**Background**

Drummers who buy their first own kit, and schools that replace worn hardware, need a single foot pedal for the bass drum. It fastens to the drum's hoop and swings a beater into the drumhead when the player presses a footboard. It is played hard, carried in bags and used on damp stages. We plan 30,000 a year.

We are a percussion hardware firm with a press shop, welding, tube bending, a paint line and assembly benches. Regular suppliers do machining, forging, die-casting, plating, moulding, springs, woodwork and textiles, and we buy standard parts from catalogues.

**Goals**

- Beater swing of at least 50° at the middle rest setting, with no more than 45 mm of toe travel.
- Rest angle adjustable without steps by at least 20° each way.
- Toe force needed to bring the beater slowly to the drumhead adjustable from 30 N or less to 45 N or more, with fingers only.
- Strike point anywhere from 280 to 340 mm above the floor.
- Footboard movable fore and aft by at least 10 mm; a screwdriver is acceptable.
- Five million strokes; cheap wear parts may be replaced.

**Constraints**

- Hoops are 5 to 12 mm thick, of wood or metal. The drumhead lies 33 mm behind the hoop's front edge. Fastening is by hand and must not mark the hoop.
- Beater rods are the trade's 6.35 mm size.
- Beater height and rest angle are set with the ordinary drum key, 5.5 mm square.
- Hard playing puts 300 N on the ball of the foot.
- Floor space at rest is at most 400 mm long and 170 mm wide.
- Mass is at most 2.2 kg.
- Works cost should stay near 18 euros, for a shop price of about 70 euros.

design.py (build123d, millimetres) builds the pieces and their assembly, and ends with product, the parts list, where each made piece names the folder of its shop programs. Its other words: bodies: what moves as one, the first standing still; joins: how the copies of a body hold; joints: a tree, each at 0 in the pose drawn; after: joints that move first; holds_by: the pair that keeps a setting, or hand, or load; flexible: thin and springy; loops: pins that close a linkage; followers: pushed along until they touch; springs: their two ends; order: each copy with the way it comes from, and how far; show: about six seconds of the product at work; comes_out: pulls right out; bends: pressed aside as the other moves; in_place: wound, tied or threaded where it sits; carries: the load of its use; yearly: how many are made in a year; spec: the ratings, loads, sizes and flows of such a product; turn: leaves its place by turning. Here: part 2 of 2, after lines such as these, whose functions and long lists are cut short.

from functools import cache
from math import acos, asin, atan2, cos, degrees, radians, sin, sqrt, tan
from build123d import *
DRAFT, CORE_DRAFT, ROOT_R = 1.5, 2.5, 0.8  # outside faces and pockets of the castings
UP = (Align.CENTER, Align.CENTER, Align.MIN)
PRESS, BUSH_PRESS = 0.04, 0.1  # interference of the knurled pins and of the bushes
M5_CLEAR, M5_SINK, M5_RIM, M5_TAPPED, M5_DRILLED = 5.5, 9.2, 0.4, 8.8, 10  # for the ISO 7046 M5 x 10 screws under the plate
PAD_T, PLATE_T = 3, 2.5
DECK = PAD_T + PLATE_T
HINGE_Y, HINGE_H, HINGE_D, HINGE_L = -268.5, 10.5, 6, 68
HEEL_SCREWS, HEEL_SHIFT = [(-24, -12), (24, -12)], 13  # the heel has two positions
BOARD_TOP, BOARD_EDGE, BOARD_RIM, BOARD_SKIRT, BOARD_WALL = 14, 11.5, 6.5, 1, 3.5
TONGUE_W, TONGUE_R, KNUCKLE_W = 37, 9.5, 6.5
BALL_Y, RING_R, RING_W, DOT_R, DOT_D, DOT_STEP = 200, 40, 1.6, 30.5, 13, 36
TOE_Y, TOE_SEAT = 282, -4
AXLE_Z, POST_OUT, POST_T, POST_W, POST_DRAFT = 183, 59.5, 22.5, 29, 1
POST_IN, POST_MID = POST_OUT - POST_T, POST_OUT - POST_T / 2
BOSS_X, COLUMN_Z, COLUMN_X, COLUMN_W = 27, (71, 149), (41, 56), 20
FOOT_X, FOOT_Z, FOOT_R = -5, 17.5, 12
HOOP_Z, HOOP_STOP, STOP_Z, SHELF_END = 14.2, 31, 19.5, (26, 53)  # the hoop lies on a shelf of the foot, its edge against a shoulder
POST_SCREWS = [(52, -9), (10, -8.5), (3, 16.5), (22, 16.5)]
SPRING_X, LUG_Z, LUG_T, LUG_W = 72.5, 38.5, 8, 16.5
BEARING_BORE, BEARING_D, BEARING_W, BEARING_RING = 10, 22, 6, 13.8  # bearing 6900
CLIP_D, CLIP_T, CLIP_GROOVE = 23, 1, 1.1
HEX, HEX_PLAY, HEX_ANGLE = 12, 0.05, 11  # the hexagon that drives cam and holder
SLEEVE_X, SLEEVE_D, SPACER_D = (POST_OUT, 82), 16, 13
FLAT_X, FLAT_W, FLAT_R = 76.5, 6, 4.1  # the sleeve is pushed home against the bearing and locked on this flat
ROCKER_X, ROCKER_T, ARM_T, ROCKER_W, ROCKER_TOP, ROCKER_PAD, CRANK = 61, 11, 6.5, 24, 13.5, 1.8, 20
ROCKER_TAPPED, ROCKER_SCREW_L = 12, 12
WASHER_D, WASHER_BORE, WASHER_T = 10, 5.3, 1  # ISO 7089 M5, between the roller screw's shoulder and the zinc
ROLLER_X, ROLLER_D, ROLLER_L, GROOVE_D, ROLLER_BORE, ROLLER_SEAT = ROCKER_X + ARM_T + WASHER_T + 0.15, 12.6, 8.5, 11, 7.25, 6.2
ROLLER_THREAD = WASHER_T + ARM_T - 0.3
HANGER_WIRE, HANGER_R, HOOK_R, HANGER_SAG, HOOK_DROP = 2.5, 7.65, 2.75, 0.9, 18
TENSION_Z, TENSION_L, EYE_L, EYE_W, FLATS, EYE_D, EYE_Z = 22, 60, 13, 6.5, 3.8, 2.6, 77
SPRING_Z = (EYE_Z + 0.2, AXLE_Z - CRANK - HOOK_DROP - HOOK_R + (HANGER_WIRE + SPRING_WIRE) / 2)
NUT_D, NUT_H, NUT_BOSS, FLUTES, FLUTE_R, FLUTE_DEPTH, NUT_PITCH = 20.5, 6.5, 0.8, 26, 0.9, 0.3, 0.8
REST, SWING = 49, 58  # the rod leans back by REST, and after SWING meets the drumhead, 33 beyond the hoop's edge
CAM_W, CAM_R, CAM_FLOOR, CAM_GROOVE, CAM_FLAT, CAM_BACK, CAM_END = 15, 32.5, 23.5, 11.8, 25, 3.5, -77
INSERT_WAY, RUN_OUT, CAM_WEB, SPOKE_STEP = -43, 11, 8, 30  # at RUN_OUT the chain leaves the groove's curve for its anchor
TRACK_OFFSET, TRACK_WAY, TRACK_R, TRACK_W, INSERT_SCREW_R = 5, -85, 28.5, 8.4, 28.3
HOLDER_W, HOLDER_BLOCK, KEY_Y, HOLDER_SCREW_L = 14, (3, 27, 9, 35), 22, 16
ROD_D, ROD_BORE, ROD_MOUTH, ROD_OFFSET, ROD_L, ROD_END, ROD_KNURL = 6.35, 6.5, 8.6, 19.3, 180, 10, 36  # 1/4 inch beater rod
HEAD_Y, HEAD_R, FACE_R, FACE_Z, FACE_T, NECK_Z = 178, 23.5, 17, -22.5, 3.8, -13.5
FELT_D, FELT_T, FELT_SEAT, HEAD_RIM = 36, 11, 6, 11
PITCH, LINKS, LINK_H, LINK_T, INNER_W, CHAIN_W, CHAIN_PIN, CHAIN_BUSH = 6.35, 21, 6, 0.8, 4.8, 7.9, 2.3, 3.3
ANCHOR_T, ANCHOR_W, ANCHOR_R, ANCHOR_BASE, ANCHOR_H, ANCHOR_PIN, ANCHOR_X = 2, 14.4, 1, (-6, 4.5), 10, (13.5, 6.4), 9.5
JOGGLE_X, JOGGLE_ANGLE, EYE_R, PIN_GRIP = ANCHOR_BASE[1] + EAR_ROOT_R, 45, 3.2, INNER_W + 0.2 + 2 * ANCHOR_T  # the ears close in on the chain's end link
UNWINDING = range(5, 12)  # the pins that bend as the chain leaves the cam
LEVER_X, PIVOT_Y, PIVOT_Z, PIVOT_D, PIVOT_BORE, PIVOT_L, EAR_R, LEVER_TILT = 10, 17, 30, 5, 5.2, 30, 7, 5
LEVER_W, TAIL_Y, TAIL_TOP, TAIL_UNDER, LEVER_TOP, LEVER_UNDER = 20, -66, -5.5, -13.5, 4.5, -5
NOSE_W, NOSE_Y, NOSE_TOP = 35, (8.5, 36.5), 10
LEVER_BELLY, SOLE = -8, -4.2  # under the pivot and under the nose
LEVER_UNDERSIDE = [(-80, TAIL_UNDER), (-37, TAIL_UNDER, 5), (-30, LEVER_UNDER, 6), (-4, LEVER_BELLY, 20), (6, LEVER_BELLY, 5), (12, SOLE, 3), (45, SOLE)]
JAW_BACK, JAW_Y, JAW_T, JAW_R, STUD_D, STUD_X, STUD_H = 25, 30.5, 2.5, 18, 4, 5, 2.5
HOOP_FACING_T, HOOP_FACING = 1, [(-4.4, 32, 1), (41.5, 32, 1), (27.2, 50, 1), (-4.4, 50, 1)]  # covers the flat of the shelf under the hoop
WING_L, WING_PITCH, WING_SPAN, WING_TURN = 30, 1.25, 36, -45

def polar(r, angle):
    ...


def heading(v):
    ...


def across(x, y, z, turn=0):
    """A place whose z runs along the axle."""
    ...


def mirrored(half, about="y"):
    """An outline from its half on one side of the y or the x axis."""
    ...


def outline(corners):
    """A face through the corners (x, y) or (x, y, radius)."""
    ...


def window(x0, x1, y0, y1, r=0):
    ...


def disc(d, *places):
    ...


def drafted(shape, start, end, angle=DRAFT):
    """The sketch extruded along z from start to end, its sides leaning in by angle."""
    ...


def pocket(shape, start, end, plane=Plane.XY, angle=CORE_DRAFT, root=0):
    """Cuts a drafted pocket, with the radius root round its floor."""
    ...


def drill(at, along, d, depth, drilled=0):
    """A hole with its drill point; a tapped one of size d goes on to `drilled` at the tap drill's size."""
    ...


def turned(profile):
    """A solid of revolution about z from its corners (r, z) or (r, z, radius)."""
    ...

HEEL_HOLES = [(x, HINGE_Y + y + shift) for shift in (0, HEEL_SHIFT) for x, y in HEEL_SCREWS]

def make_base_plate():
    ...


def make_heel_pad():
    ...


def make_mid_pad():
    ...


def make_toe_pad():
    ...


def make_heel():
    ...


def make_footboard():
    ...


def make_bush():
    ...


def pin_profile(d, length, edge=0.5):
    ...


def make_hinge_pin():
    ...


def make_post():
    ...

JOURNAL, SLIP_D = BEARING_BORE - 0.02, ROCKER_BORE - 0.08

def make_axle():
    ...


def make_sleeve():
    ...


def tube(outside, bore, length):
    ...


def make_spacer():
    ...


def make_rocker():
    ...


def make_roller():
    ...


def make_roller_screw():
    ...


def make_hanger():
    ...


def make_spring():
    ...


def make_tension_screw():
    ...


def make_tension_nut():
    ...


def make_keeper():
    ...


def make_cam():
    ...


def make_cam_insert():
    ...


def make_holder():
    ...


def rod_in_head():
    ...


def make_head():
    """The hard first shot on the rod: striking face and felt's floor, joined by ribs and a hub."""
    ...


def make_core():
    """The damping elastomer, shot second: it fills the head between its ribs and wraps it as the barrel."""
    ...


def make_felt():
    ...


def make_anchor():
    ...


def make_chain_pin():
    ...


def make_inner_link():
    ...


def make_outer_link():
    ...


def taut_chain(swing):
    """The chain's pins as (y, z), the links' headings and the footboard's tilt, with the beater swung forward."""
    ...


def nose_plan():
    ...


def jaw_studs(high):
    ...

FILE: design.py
def lever_casting():
    half, y0 = LEVER_W / 2, NOSE_Y[0]
    top = [(45, 20), (y0 + 1, 20), (y0 + 1, 7.5), (-4, LEVER_TOP), (-35, LEVER_TOP, 17), (-43, TAIL_TOP, 1), (-80, TAIL_TOP)]
    with BuildPart() as lever:
        add(drafted(outline(mirrored([(half, TAIL_Y - half, half - 0.5), (half, y0 + 2)])), TAIL_UNDER, NOSE_TOP - 2))
        extrude(Plane.YZ * outline([*LEVER_UNDERSIDE, *top]), LEVER_W, both=True, mode=Mode.INTERSECT)
        with BuildPart() as nose:
            add(drafted(nose_plan(), LEVER_BELLY, NOSE_TOP))
            fillet(nose.edges().group_by(Axis.Z)[-1], 1)
            extrude(Plane.YZ * outline([*LEVER_UNDERSIDE, (45, 20), (-80, 20)]), NOSE_W, both=True, mode=Mode.INTERSECT)
        # cored from below
        for x0, x1 in ((-13.5, -7), (-3.5, 3.5), (7, 13.5)):
            pocket(window(x0, x1, y0 + 3, JAW_BACK - 0.5, 2), LEVER_BELLY, NOSE_TOP - 4, root=ROOT_R)
        pocket(window(-2.8, 2.8, TAIL_Y + 9, 8, 2), TAIL_UNDER, TAIL_TOP - 4.5, root=ROOT_R)
        pocket(window(-2.6, 2.6, -34, 8, 2), TAIL_TOP - 6, -1, root=ROOT_R)
        pocket(disc(6.2, (0, TAIL_Y)), TAIL_TOP, TAIL_UNDER)
        add(jaw_studs(NOSE_TOP - 4 - SOLE), mode=Mode.SUBTRACT)
    return lever.part


def make_lever():
    with BuildPart() as lever:
        add(lever_casting())
        drill((LEVER_W / 2, 0, 0), (-1, 0, 0), PIVOT_BORE, LEVER_W)
        drill((0, TAIL_Y, TAIL_TOP), (0, 0, -1), 8, TAIL_TOP - TAIL_UNDER)
    return lever.part

def make_pivot_pin():
    return turned(pin_profile(PIVOT_D + PRESS, PIVOT_L))


def make_jaw():
    with BuildPart() as jaw:
        with BuildSketch(mode=Mode.PRIVATE) as plan:
            offset(nose_plan(), -0.6)
            split(bisect_by=Plane.XZ.offset(-JAW_BACK), keep=Keep.BOTTOM)
            fillet(plan.vertices().group_by(Axis.Y)[0], 2)
        add(drafted(plan.sketch, SOLE, SOLE - 2 * JAW_T))
        with Locations(across(0, JAW_Y, SOLE - JAW_T + JAW_R)):
            Cylinder(JAW_R, 2 * NOSE_W, mode=Mode.INTERSECT)
        add(jaw_studs(STUD_H))
    return jaw.part


def make_hoop_facing():
    with BuildPart() as facing:
        with BuildSketch():
            add(outline(HOOP_FACING))
        extrude(amount=HOOP_FACING_T)
    return facing.part


# ---------------------------------------------------------------- bought parts
def screw(d, length, head, socket, depth):
    """A screw with the profile `head` above its shank, and a hexagon socket."""
    with BuildPart() as part:
        add(turned([(0, -length), (0.38 * d, -length), (d / 2, 0.12 * d - length), *head, (0, head[-1][1])]))
        with BuildSketch(Plane.XY.offset(head[-1][1])):
            RegularPolygon(socket / 2, 6, major_radius=False)
        extrude(amount=-depth, mode=Mode.SUBTRACT)
    return part.part


def make_plate_screw():
    return screw(5, 10, [(2.5, 2.5 - M5_SINK / 2 - M5_RIM), (M5_SINK / 2, -M5_RIM), (M5_SINK / 2, 0)], 3, 1.8)


def make_anchor_screw():
    return screw(4, 10, [(2, 0), (4, 0), (4, 1.4), (2.45, 3.1)], 2.5, 2)


def make_toe_screw():
    return screw(4, 16, [(2, 0), (3.5, 0), (3.5, 4)], 3, 2.2)


def make_insert_screw():
    return screw(3, 10, [(1.5, -1.86), (3.36, 0)], 2, 1.3)


def make_set_screw():
    return screw(5, 5, [(2.5, 0)], 2.5, 2)


def make_sleeve_screw():
    return screw(4, 4, [(2, 0)], 2, 1.5)


def key_screw(length, collar):
    """An M6 screw with the 5.5 mm square that a drum key takes."""
    with BuildPart() as part:
        with BuildSketch():
            RectangleRounded(5.5, 5.5, 0.5)
        extrude(amount=8.3)
        Cone(11, 2.65, 8.3, align=UP, mode=Mode.INTERSECT)
        add(turned([(0, -length), (2.3, -length), (3, 0.7 - length), (3, 0), *collar]))
    return part.part


def make_rocker_screw():
    return key_screw(ROCKER_SCREW_L, [(5, 0), (5, 1.8, 0.7), (0, 1.8)])


def make_holder_screw():
    return key_screw(HOLDER_SCREW_L, [(0, 0)])


def make_wing_screw():
    with BuildPart() as part:
        add(turned([(0, 0), (2, 0), (4, 1.5), (4, WING_L), (4.5, WING_L), (4.5, WING_L + 11, 1.5), (0, WING_L + 11)]))
        with BuildSketch(Plane.XZ), Locations((0, WING_L + 5.5)):
            SlotOverall(WING_SPAN, 7.5)
        extrude(amount=1.5, both=True)
    return part.part


def make_hex_nut():
    with BuildPart() as nut:
        with BuildSketch():
            RegularPolygon(4, 6, major_radius=False)
        extrude(amount=4.7)
        add(turned([(2.5, 0), (4, 0), (4.7, 0.56), (4.7, 4.14), (4, 4.7), (2.5, 4.7)]), mode=Mode.INTERSECT)
    return nut.part


def make_washer():
    return tube(WASHER_D, WASHER_BORE, WASHER_T)


def make_circlip():
    r = CLIP_D / 2
    with BuildPart() as clip:
        with BuildSketch():
            Circle(r)
            add(disc(CLIP_D - 4, (0, -0.5)) - window(-6.5, 6.5, -r, 4.2 - r), mode=Mode.SUBTRACT)
            add(window(-2.5, 2.5, -CLIP_D, 0) + disc(2, (-4.6, -8.7), (4.6, -8.7)), mode=Mode.SUBTRACT)
        extrude(amount=CLIP_T)
    return clip.part


def make_outer_ring():  # with the balls and shields
    return tube(BEARING_D, BEARING_RING + 0.1, BEARING_W)


def make_inner_ring():
    return tube(BEARING_RING, BEARING_BORE, BEARING_W)


# ---------------------------------------------------------------- places
PINS, WAYS, BOARD_TILT = taut_chain(0)
HOLDER_X = (CAM_W + HOLDER_W) / 2
LUG_FACE = LUG_T / 2 - (SPRING_X - 6 - POST_OUT) * tan(radians(POST_DRAFT))
BEARINGS = [across(x, 0, AXLE_Z) for x in (BOSS_X, POST_OUT - BEARING_W)]
HEEL = Pos(0, HINGE_Y, DECK)
BOARD = HEEL * Pos(Z=HINGE_H) * Rot(BOARD_TILT, 0, 0)
CAM, HOLDER, ROCKER = across(0, 0, AXLE_Z, REST), across(HOLDER_X, 0, AXLE_Z, REST), across(ROCKER_X, 0, AXLE_Z)
HEAD = HOLDER * Pos(ROD_OFFSET, HEAD_Y) * Rot(0, 90, 0)
ANCHORS = [CAM * Pos(ANCHOR_X, CAM_FLAT) * Rot(-90, 0, 0), BOARD * Pos(0, TOE_Y, TOE_SEAT - ANCHOR_T) * Rot(0, 0, 90)]
LINK_PLACES = [across(0, p.X, p.Y, way) for p, way in zip(PINS, WAYS)]
NUTS = [Pos(SPRING_X, 0, LUG_Z + LUG_FACE), Pos(SPRING_X, 0, LUG_Z - LUG_FACE) * Rot(180, 0, 0)]
LEVER = Pos(LEVER_X, PIVOT_Y, PIVOT_Z) * Rot(LEVER_TILT, 0, 0)
HOOP_SEAT = Pos(POST_MID, 0, HOOP_Z) * Rot(0, -POST_DRAFT, 0) * Pos(-POST_MID, 0)  # the shelf's top slopes with its draft
WING_TIP = (DECK - PIVOT_Z - (TAIL_Y - 2) * sin(radians(LEVER_TILT))) / cos(radians(LEVER_TILT))
WING = LEVER * Pos(0, TAIL_Y, WING_TIP) * Rot(0, 0, WING_TURN)

if __name__ == "__main__":
    plate_screw, circlip, bush, nut, hex_nut, anchor, chain_pin, set_screw = (make() for make in (
        make_plate_screw, make_circlip, make_bush, make_tension_nut, make_hex_nut, make_anchor, make_chain_pin, make_set_screw))
    inner_link, outer_link, inner_ring, outer_ring = make_inner_link(), make_outer_link(), make_inner_ring(), make_outer_ring()
    assembly = Compound(children=[
        Pos(Z=PAD_T) * make_base_plate(),  # Base plate-1
        Pos() * make_heel_pad(),  # Heel pad-1
        Pos() * make_mid_pad(),  # Mid pad-1
        Pos() * make_toe_pad(),  # Toe pad-1
        Pos() * make_post(),  # Post-1
        HEEL * make_heel(),  # Heel-1
        *[Pos(x, y, PAD_T - M5_RIM) * Rot(180, 0, 0) * plate_screw for x, y in POST_SCREWS + HEEL_HOLES[:2]],  # Plate screw
        ANCHORS[0] * Pos(Z=ANCHOR_T) * make_anchor_screw(),  # Anchor screw-1
        across(-HINGE_L / 2, HINGE_Y, DECK + HINGE_H) * make_hinge_pin(),  # Hinge pin-1
        BOARD * make_footboard(),  # Footboard-1
        *[BOARD * Rot(0, way, 0) * Pos(Z=TONGUE_W / 2 - 0.15) * bush for way in (90, -90)],  # Hinge bush
        *[place * outer_ring for place in BEARINGS],  # Bearing outer ring
        *[place * inner_ring for place in BEARINGS],  # Bearing inner ring
        *[across(x, 0, AXLE_Z) * circlip for x in (BOSS_X + BEARING_W, POST_OUT - BEARING_W - CLIP_T)],  # Circlip
        across(BOSS_X + BEARING_W, 0, AXLE_Z) * make_spacer(),  # Spacer-1
        CAM * Rot(0, 0, HEX_ANGLE - 60) * make_axle(),  # Axle-1

        across(SLEEVE_X[0], 0, AXLE_Z) * make_sleeve(),  # Sleeve-1
        Pos(FLAT_X, 0, AXLE_Z + FLAT_R + 4) * make_sleeve_screw(),  # Sleeve screw-1
        CAM * make_cam(),  # Cam wheel-1
        CAM * make_cam_insert(),  # Cam insert-1
        CAM * Rot(0, 0, INSERT_WAY) * Pos(INSERT_SCREW_R, 0) * Rot(0, 90, 0) * make_insert_screw(),  # Insert screw-1
        HOLDER * make_holder(),  # Beater holder-1
        *[place * Rot(0, 0, HEX_ANGLE) * Pos(0, HEX / 2 + 5) * Rot(-90, 0, 0) * set_screw for place in (CAM, HOLDER)],  # Set screw
        HOLDER * Pos(ROD_OFFSET - ROD_D / 2 - HOLDER_SCREW_L, KEY_Y) * Rot(0, -90, 0) * make_holder_screw(),  # Holder screw-1
        HEAD * rod_in_head(),  # Beater rod-1
        HEAD * make_core(),  # Beater core-1
        HEAD * make_head(),  # Beater head-1
        HEAD * Pos(Z=FELT_SEAT) * make_felt(),  # Felt-1
        *[place * anchor for place in ANCHORS],  # Chain anchor
        *[place * Pos(ANCHOR_PIN[0], -PIN_GRIP / 2, ANCHOR_PIN[1]) * Rot(-90, 0, 0) * chain_pin for place in ANCHORS],  # Chain pin
        ANCHORS[1] * Rot(180, 0, 0) * make_toe_screw(),  # Toe screw-1
        *[place * inner_link for place in LINK_PLACES[::2]],  # Inner link
        *[place * outer_link for place in LINK_PLACES[1::2]],  # Outer link
        ROCKER * make_rocker(),  # Rocker-1
        Pos(ROCKER_X + ROCKER_T / 2, 0, AXLE_Z + SLIP_D / 2 + ROCKER_SCREW_L) * Rot(0, 0, 30) * make_rocker_screw(),  # Rocker screw-1
        ROCKER * Pos(0, -CRANK, ARM_T) * make_washer(),  # Roller washer-1
        ROCKER * Pos(0, -CRANK, ARM_T + WASHER_T) * Rot(0, 0, 70) * make_roller_screw(),  # Roller screw-1
        across(ROLLER_X, 0, AXLE_Z - CRANK) * make_roller(),  # Roller-1
        across(SPRING_X, 0, AXLE_Z - CRANK) * make_hanger(),  # Hanger-1

        Pos(SPRING_X, 0, SPRING_Z[0]) * make_spring(),  # Spring-1
        Pos(SPRING_X, 0, TENSION_Z) * make_tension_screw(),  # Tension screw-1
        *[place * nut for place in NUTS],  # Tension nut
        *[place * hex_nut for place in NUTS],  # Nut insert
        Pos(SPRING_X, 0, LUG_Z) * make_keeper(),  # Keeper-1
        LEVER * make_lever(),  # Clamp lever-1
        LEVER * make_jaw(),  # Clamp jaw-1
        HOOP_SEAT * make_hoop_facing(),  # Hoop facing-1
        across(FOOT_X, PIVOT_Y, PIVOT_Z) * make_pivot_pin(),  # Pivot pin-1
        WING * make_wing_screw(),  # Clamp screw-1
    ])


def made(name, material, finish, **more):
    return {name: {"folder": name.lower().replace(" ", "_"), "material": material, "finish": finish, **more}}


def male(d, pitch, z0, z1):
    return [{"male": True, "d": d, "pitch": pitch, "from": [0, 0, z0], "to": [0, 0, z1]}]


def put(*copies, way=(0, 0, 1), travel=30):
    return {"put": list(copies), "from": list(way), "travel": travel}


def link(k):
    return f"{'Outer' if k % 2 else 'Inner'} link-{k // 2 + 1}"


def hinge(name, on, moves, y, z, x=0, **more):
    return {"name": name, "type": "hinge", "on": on, "moves": moves, "at": [x, y, z], "axis": [1, 0, 0], **more}


def stroke(swing, seconds):
    ways = taut_chain(swing)[1]
    bends = {f"chain {k}": ways[k] - ways[k - 1] - WAYS[k] + WAYS[k - 1] for k in UNWINDING[1:]}
    pull = Vector(0, AXLE_Z - SPRING_Z[0]) + polar(CRANK, -90 - swing)
    return {"move": {"beater": swing, "hanger": heading(pull) - 90 + swing, **bends}, "seconds": seconds, "steady": True}


LEFT, RIGHT, BELOW = (-1, 0, 0), (1, 0, 0), (0, 0, -1)
ALONG_ROD, BEHIND_ROD, ON_FLAT, OFF_CAM = ((0, cos(radians(a)), sin(radians(a))) for a in (REST + 90, REST + 180, REST + 90 + HEX_ANGLE, REST + INSERT_WAY))
UNDER_BOARD = (0, sin(radians(BOARD_TILT)), -cos(radians(BOARD_TILT)))
LEVER_UP = (0, -sin(radians(LEVER_TILT)), cos(radians(LEVER_TILT)))
SLACK_TURNS, NUT_TURNS = -5 * 360, 25 * 360  # from a slack spring until the lock nut meets the eye
PLATE_SCREWS = [f"Plate screw-{k + 1}" for k in range(len(POST_SCREWS + HEEL_SCREWS))]
CHAIN = {"bought": f"roller chain 04C-1, simplex, {LINKS} pitches", "material": "steel", "finish": "blackened steel"}
CHROMED = {"material": "mild steel", "finish": "chrome"}
product = {
    "name": "Chain-drive bass drum pedal",
    "yearly": 30000,
    "pieces": {
        **made("Base plate", "structural steel S355", "zinc steel"),
        **made("Heel pad", "rubber NR", "black rubber"),
        **made("Mid pad", "rubber NR", "black rubber"),
        **made("Toe pad", "rubber NR", "black rubber"),
        **made("Post", "aluminium A380", "aluminium"),
        **made("Heel", "aluminium A380", "aluminium"),
        **made("Footboard", "aluminium A380", "aluminium"),
        **made("Hinge pin", "cold-heading steel C10C", "nickel"),
        **made("Hinge bush", "PA6", "white plastic"),
        **made("Spacer", "free-cutting steel 11SMnPb30", "steel"),
        **made("Axle", "steel C45", "nickel"),
        **made("Sleeve", "free-cutting steel 11SMnPb30", "chrome"),
        **made("Cam wheel", "aluminium A380", "aluminium"),
        **made("Cam insert", "PA6", "#e8702a plastic"),
        **made("Beater holder", "aluminium A380", "aluminium"),
        **made("Beater rod", "steel C45", "chrome"),
        **made("Beater core", "TPE", "black plastic"),
        **made("Beater head", "PA6", "black plastic"),
        **made("Felt", "felt", "#e9e2d8 felt"),
        **made("Chain anchor", "steel S420MC", "chrome"),
        **made("Chain pin", "cold-heading steel C10C", "nickel", set=True),
        **made("Rocker", "zinc", "chrome"),
        **made("Roller screw", "cold-heading steel C10C", "nickel", threads=male(5, 0.8, -1, -ROLLER_THREAD)),
        **made("Roller", "acetal (POM)", "black plastic"),
        **made("Hanger", "spring steel", "zinc steel"),
        **made("Spring", "spring steel", "nickel"),
        **made("Tension screw", "cold-heading steel C10C", "zinc steel", threads=male(5, NUT_PITCH, 0, TENSION_L - EYE_L - 1)),
        **made("Tension nut", "PA6", "black plastic"),
        **made("Keeper", "stainless spring steel 301", "stainless steel", flexible=True),
        **made("Clamp lever", "aluminium A380", "aluminium"),
        **made("Pivot pin", "cold-heading steel C10C", "nickel"),
        **made("Clamp jaw", "rubber NR", "black rubber"),
        **made("Hoop facing", "rubber NR", "black rubber"),
        "Plate screw": {"bought": "countersunk screw with cross recess ISO 7046 M5 x 10", "material": "steel", "finish": "zinc steel", "grams": 1.7, "threads": male(5, 0.8, -2.5, -10)},
        "Anchor screw": {"bought": "ISO7045 M4x10", "finish": "chrome"},
        "Toe screw": {"bought": "ISO4762 M4x16", "finish": "zinc steel"},
        "Insert screw": {"bought": "ISO10642 M3x10"},
        "Set screw": {"bought": "ISO4026 M5x5", "finish": "blackened steel"},
        "Nut insert": {"bought": "ISO4032 M5"},
        "Bearing outer ring": {"bought": "BEARING 6900"},
        "Bearing inner ring": {"bought": "BEARING 6900"},
        "Sleeve screw": {"bought": "ISO4026 M4x4", "finish": "blackened steel"},
        "Roller washer": {"bought": "ISO7089 M5", "finish": "zinc steel"},
        "Circlip": {"bought": "bore circlip DIN 472 22 x 1, groove 23 x 1.1", "material": "spring steel", "finish": "blackened steel", "grams": 1, "flexible": True},
        "Inner link": {**CHAIN, "grams": 0.9},
        "Outer link": {**CHAIN, "grams": 0.8},
        "Rocker screw": {"bought": f"drum key tension screw M6 x {ROCKER_SCREW_L}, square 5.5, steel, chrome", **CHROMED, "grams": 4.8, "threads": male(6, 1, 0, -ROCKER_SCREW_L)},
        "Holder screw": {"bought": f"square-head set screw M6 x {HOLDER_SCREW_L}, square 5.5 for a drum key", **CHROMED, "grams": 5, "threads": male(6, 1, 0, -HOLDER_SCREW_L)},
        "Clamp screw": {"bought": f"T-head wing screw M8 x {WING_L}", **CHROMED, "grams": 22, "threads": male(8, WING_PITCH, 0, WING_L)},
    },
    "bodies": {
        "frame": ["Base plate-1"],
        # Every pin of the chain turns; the links that stay on the cam, and those that stay straight, move as one
        "axle": ["Axle-1", "Bearing inner ring-1", "Bearing inner ring-2", "Spacer-1", "Sleeve-1", "Sleeve screw-1", "Cam wheel-1", "Cam insert-1", "Insert screw-1",
                 "Beater holder-1", "Set screw-1", "Set screw-2", "Holder screw-1", "Chain anchor-1", "Chain pin-1", "Anchor screw-1",
                 *map(link, range(UNWINDING[0]))],
        "beater": ["Beater rod-1", "Beater core-1", "Beater head-1", "Felt-1"],
        "rocker": ["Rocker-1", "Rocker screw-1", "Roller screw-1", "Roller washer-1"],
        **{f"link {k}": [link(k)] for k in UNWINDING[:-1]},
        f"link {UNWINDING[-1]}": [link(k) for k in range(UNWINDING[-1], LINKS)],
        "footboard": ["Footboard-1", "Hinge bush-1", "Hinge bush-2", "Chain anchor-2", "Chain pin-2", "Toe screw-1"],
        "hanger": ["Roller-1", "Hanger-1"],  # the roller is free to turn under the hanger
        "tension screw": ["Tension screw-1"],
        "lock nut": ["Tension nut-1", "Nut insert-1"],
        "tension nut": ["Tension nut-2", "Nut insert-2"],
        "lever": ["Clamp lever-1", "Clamp jaw-1"],
        "clamp screw": ["Clamp screw-1"],
    },
    "joins": [
        *[[f"{pad} pad-1", "Base plate-1", "glue"] for pad in ("Heel", "Mid", "Toe")],
        *[[f"Bearing outer ring-{k}", "Post-1", "press"] for k in (1, 2)],
        *[[f"Hinge bush-{k}", "Footboard-1", "press"] for k in (1, 2)],
        *[[f"Tension nut-{k}", f"Nut insert-{k}", "overmould"] for k in (1, 2)],
        *[[f"Chain pin-{k}", f"Chain anchor-{k}", "stake"] for k in (1, 2)],
        # Thread locker, on the screws that the strokes shake and the player never undoes
        ["Roller screw-1", "Rocker-1", "glue"], ["Anchor screw-1", "Cam wheel-1", "glue"], ["Toe screw-1", "Footboard-1", "glue"],
        ["Set screw-1", "Cam wheel-1", "glue"], ["Set screw-2", "Beater holder-1", "glue"], ["Sleeve screw-1", "Sleeve-1", "glue"],
        *[[screw, "Post-1", "glue"] for screw in PLATE_SCREWS[:-2]],
        ["Hinge pin-1", "Heel-1", "press"], ["Pivot pin-1", "Post-1", "press"], *[[f"Circlip-{k}", "Post-1", "snap"] for k in (1, 2)],
        ["Beater core-1", "Beater rod-1", "overmould"], ["Beater head-1", "Beater core-1", "overmould"], ["Beater head-1", "Beater rod-1", "overmould"],
        ["Felt-1", "Beater head-1", "glue"], ["Clamp jaw-1", "Clamp lever-1", "glue"], ["Hoop facing-1", "Post-1", "glue"],
        ["Keeper-1", "Post-1", "snap"],
        ["Hanger-1", "Roller-1", "linked"],  # an open hook that the spring's pull keeps in the groove
    ],
    "joints": [
        # Only the drumhead ends the stroke, and on release the beater swings back past 0 on a slack chain
        hinge("beater", "frame", "axle", 0, AXLE_Z, axis=LEFT, range=[0, 75]),
        hinge("footboard", "frame", "footboard", HINGE_Y, DECK + HINGE_H),
        hinge(f"chain {UNWINDING[0]}", "axle", f"link {UNWINDING[0]}", PINS[UNWINDING[0]].X, PINS[UNWINDING[0]].Y),
        *[hinge(f"chain {k}", f"link {k - 1}", f"link {k}", PINS[k].X, PINS[k].Y, range=[-100, 100], limp=True) for k in UNWINDING[1:]],
        # The rocker clamps at any angle on its sleeve; in use it stays plumb and the axle is turned in it
        hinge("rest angle", "axle", "rocker", 0, AXLE_Z, ROCKER_X + ROCKER_T / 2, range=[-25, 25], holds_by=["Rocker screw-1", "Sleeve-1"]),
        hinge("hanger", "rocker", "hanger", 0, AXLE_Z - CRANK, SPRING_X, range=[-35, 90], holds_by="load"),
        {"name": "beater setting", "type": "turn-slide", "on": "axle", "moves": "beater", "at": list((HOLDER * Pos(ROD_OFFSET, KEY_Y)).position), "axis": ALONG_ROD,
         "range": {"slide": [HOLDER_BLOCK[3] + HEAD_R - HEAD_Y, 50], "turn": [-180, 180]}, "comes_out": True, "holds_by": ["Holder screw-1", "Beater rod-1"]},
        {"name": "tension screw", "type": "slide", "on": "frame", "moves": "tension screw", "at": [SPRING_X, 0, LUG_Z], "axis": BELOW,
         "range": [NUT_PITCH * turns / 360 for turns in (SLACK_TURNS, NUT_TURNS)]},
        # The lock nut follows the screw either way, and past the slack end the lower nut runs right off
        {"name": "lock nut", "type": "screw", "on": "tension screw", "moves": "lock nut", "at": list(NUTS[0].position), "axis": [0, 0, 1], "pitch": NUT_PITCH, "range": [0, NUT_TURNS]},
        {"name": "spring tension", "type": "screw", "on": "tension screw", "moves": "tension nut", "at": list(NUTS[1].position), "axis": [0, 0, 1], "pitch": NUT_PITCH,
         "range": [SLACK_TURNS, NUT_TURNS], "after": {"lock nut": NUT_TURNS}, "holds_by": ["Keeper-1", "Tension nut-2"]},
        hinge("clamp", "frame", "lever", PIVOT_Y, PIVOT_Z, LEVER_X, range=[-14.6, 3.4]),
        {"name": "clamp screw", "type": "screw", "on": "lever", "moves": "clamp screw", "at": list(WING.position), "axis": [-v for v in LEVER_UP], "pitch": WING_PITCH,
         "range": [-3900, 4840], "comes_out": True},
    ],
    "loops": [{"between": [f"link {UNWINDING[-1]}", "footboard"], "at": [0, PINS[-1].X, PINS[-1].Y], "axis": [1, 0, 0]}],
    "bends": [["Keeper-1", "Tension nut-2"]],
    "followers": [{"joint": "clamp", "between": ["Clamp screw-1", "Base plate-1"], "toward": 1},
                  {"joint": "tension screw", "between": ["Tension nut-2", "Post-1"], "toward": -1}],
    "springs": [{"copy": "Spring-1", "from": ["tension screw", [SPRING_X, 0, SPRING_Z[0]]], "to": ["hanger", [SPRING_X, 0, SPRING_Z[1]]]}],
    "order": [
        put("Base plate-1"),
        {"group": "post", "steps": [
            put("Post-1"),
            put("Circlip-1", way=LEFT), put("Circlip-2", way=RIGHT),
            put("Bearing outer ring-1", "Bearing inner ring-1", way=LEFT),
            put("Spacer-1", way=RIGHT, travel=40),
            put("Bearing outer ring-2", "Bearing inner ring-2", way=RIGHT),  # pressed by both rings, until it meets the spacer
            put("Axle-1", way=LEFT, travel=70),
            {"group": "rocker", "steps": [
                put("Rocker-1"), put("Roller washer-1", way=RIGHT), put("Roller-1", way=RIGHT), put("Roller screw-1", way=RIGHT),
                put("Sleeve-1", way=RIGHT), put("Rocker screw-1")]},
            put("@rocker", way=RIGHT, travel=35),
            put("Sleeve screw-1"),
            put("Hoop facing-1"),
            {"group": "clamp", "steps": [put("Clamp lever-1"), put("Clamp jaw-1", way=[-v for v in LEVER_UP]), put("Clamp screw-1", way=LEVER_UP)]},
            put("@clamp", way=LEVER_UP, travel=40),
            put("Pivot pin-1", way=LEFT, travel=35)]},
        put("@post"),
        put(*PLATE_SCREWS[:-2], way=BELOW),
        put("Beater holder-1", way=LEFT, travel=40),
        put("Set screw-2", way=ON_FLAT),
        {"group": "chain", "steps": [
            {"put": [link(k) for k in range(LINKS)], "in_place": "wound"},
            put("Chain anchor-1", way=BEHIND_ROD), put("Chain anchor-2", way=UNDER_BOARD), put("Chain pin-1", "Chain pin-2", way=LEFT)]},
        {"group": "cam", "steps": [
            put("Cam wheel-1"), put("Cam insert-1", way=OFF_CAM), put("Insert screw-1", way=OFF_CAM),
            put("@chain", way=[-v for v in BEHIND_ROD], travel=50), put("Anchor screw-1", way=ALONG_ROD)]},
        put("@cam", way=LEFT, travel=40),
        put("Set screw-1", way=ON_FLAT),
        {"group": "footboard", "steps": [
            put("Footboard-1"), put("Hinge bush-1", way=RIGHT), put("Hinge bush-2", way=LEFT),
            put("Heel-1", way=(0, -1, 0)), put("Hinge pin-1", way=RIGHT, travel=75)]},
        put("@footboard", way=(0, -1, 1), travel=40),
        put("Toe screw-1", way=UNDER_BOARD),
        put(*PLATE_SCREWS[-2:], way=BELOW),
        put("Heel pad-1", "Mid pad-1", "Toe pad-1", way=BELOW),
        *[{"group": f"nut {k}", "steps": [put(f"Nut insert-{k}"), put(f"Tension nut-{k}")]} for k in (1, 2)],  # moulded on, not put on
        {"group": "adjuster", "steps": [put("Tension screw-1"), put("@nut 1", way=BELOW)]},
        put("@adjuster"),
        put("@nut 2", way=BELOW, travel=15),
        {"put": ["Hanger-1"], "path": [[0, 0, HANGER_SAG], [25, 0, 0]]},
        put("Spring-1", way=RIGHT),
        put("Keeper-1", way=RIGHT),
        # Head and core are moulded onto the rod in turn, not slid on
        {"group": "beater", "steps": [put("Beater rod-1"), put("Beater head-1", way=ALONG_ROD), put("Beater core-1", way=ALONG_ROD), put("Felt-1", way=[-v for v in BEHIND_ROD])]},
        put("@beater", way=ALONG_ROD, travel=60),
        put("Holder screw-1", way=BEHIND_ROD),
    ],
    "show": [{"move": {"clamp screw": 1080}, "seconds": 1.2}, *(stroke(SWING * k / 5, 0.12) for k in (1, 2, 3, 4, 5, 4, 3, 2, 1, 0) * 4)],
    "carries": [{"on": ["Heel-1"], "newtons": 300}],
    "spec": {"size": [150, 347, 339], "grams": 1850, "work": [{"drive": "footboard", "by": "foot", "out": "beater", "travel": SWING}],
             "loads": [{"on": "Footboard-1", "newtons": 300, "way": BELOW, "at": list((BOARD * Pos(0, BALL_Y, BOARD_TOP)).position)},
                       {"on": "Clamp jaw-1", "newtons": 1300, "way": LEVER_UP, "at": list((LEVER * Pos(0, JAW_Y, SOLE - JAW_T)).position)}]},
}
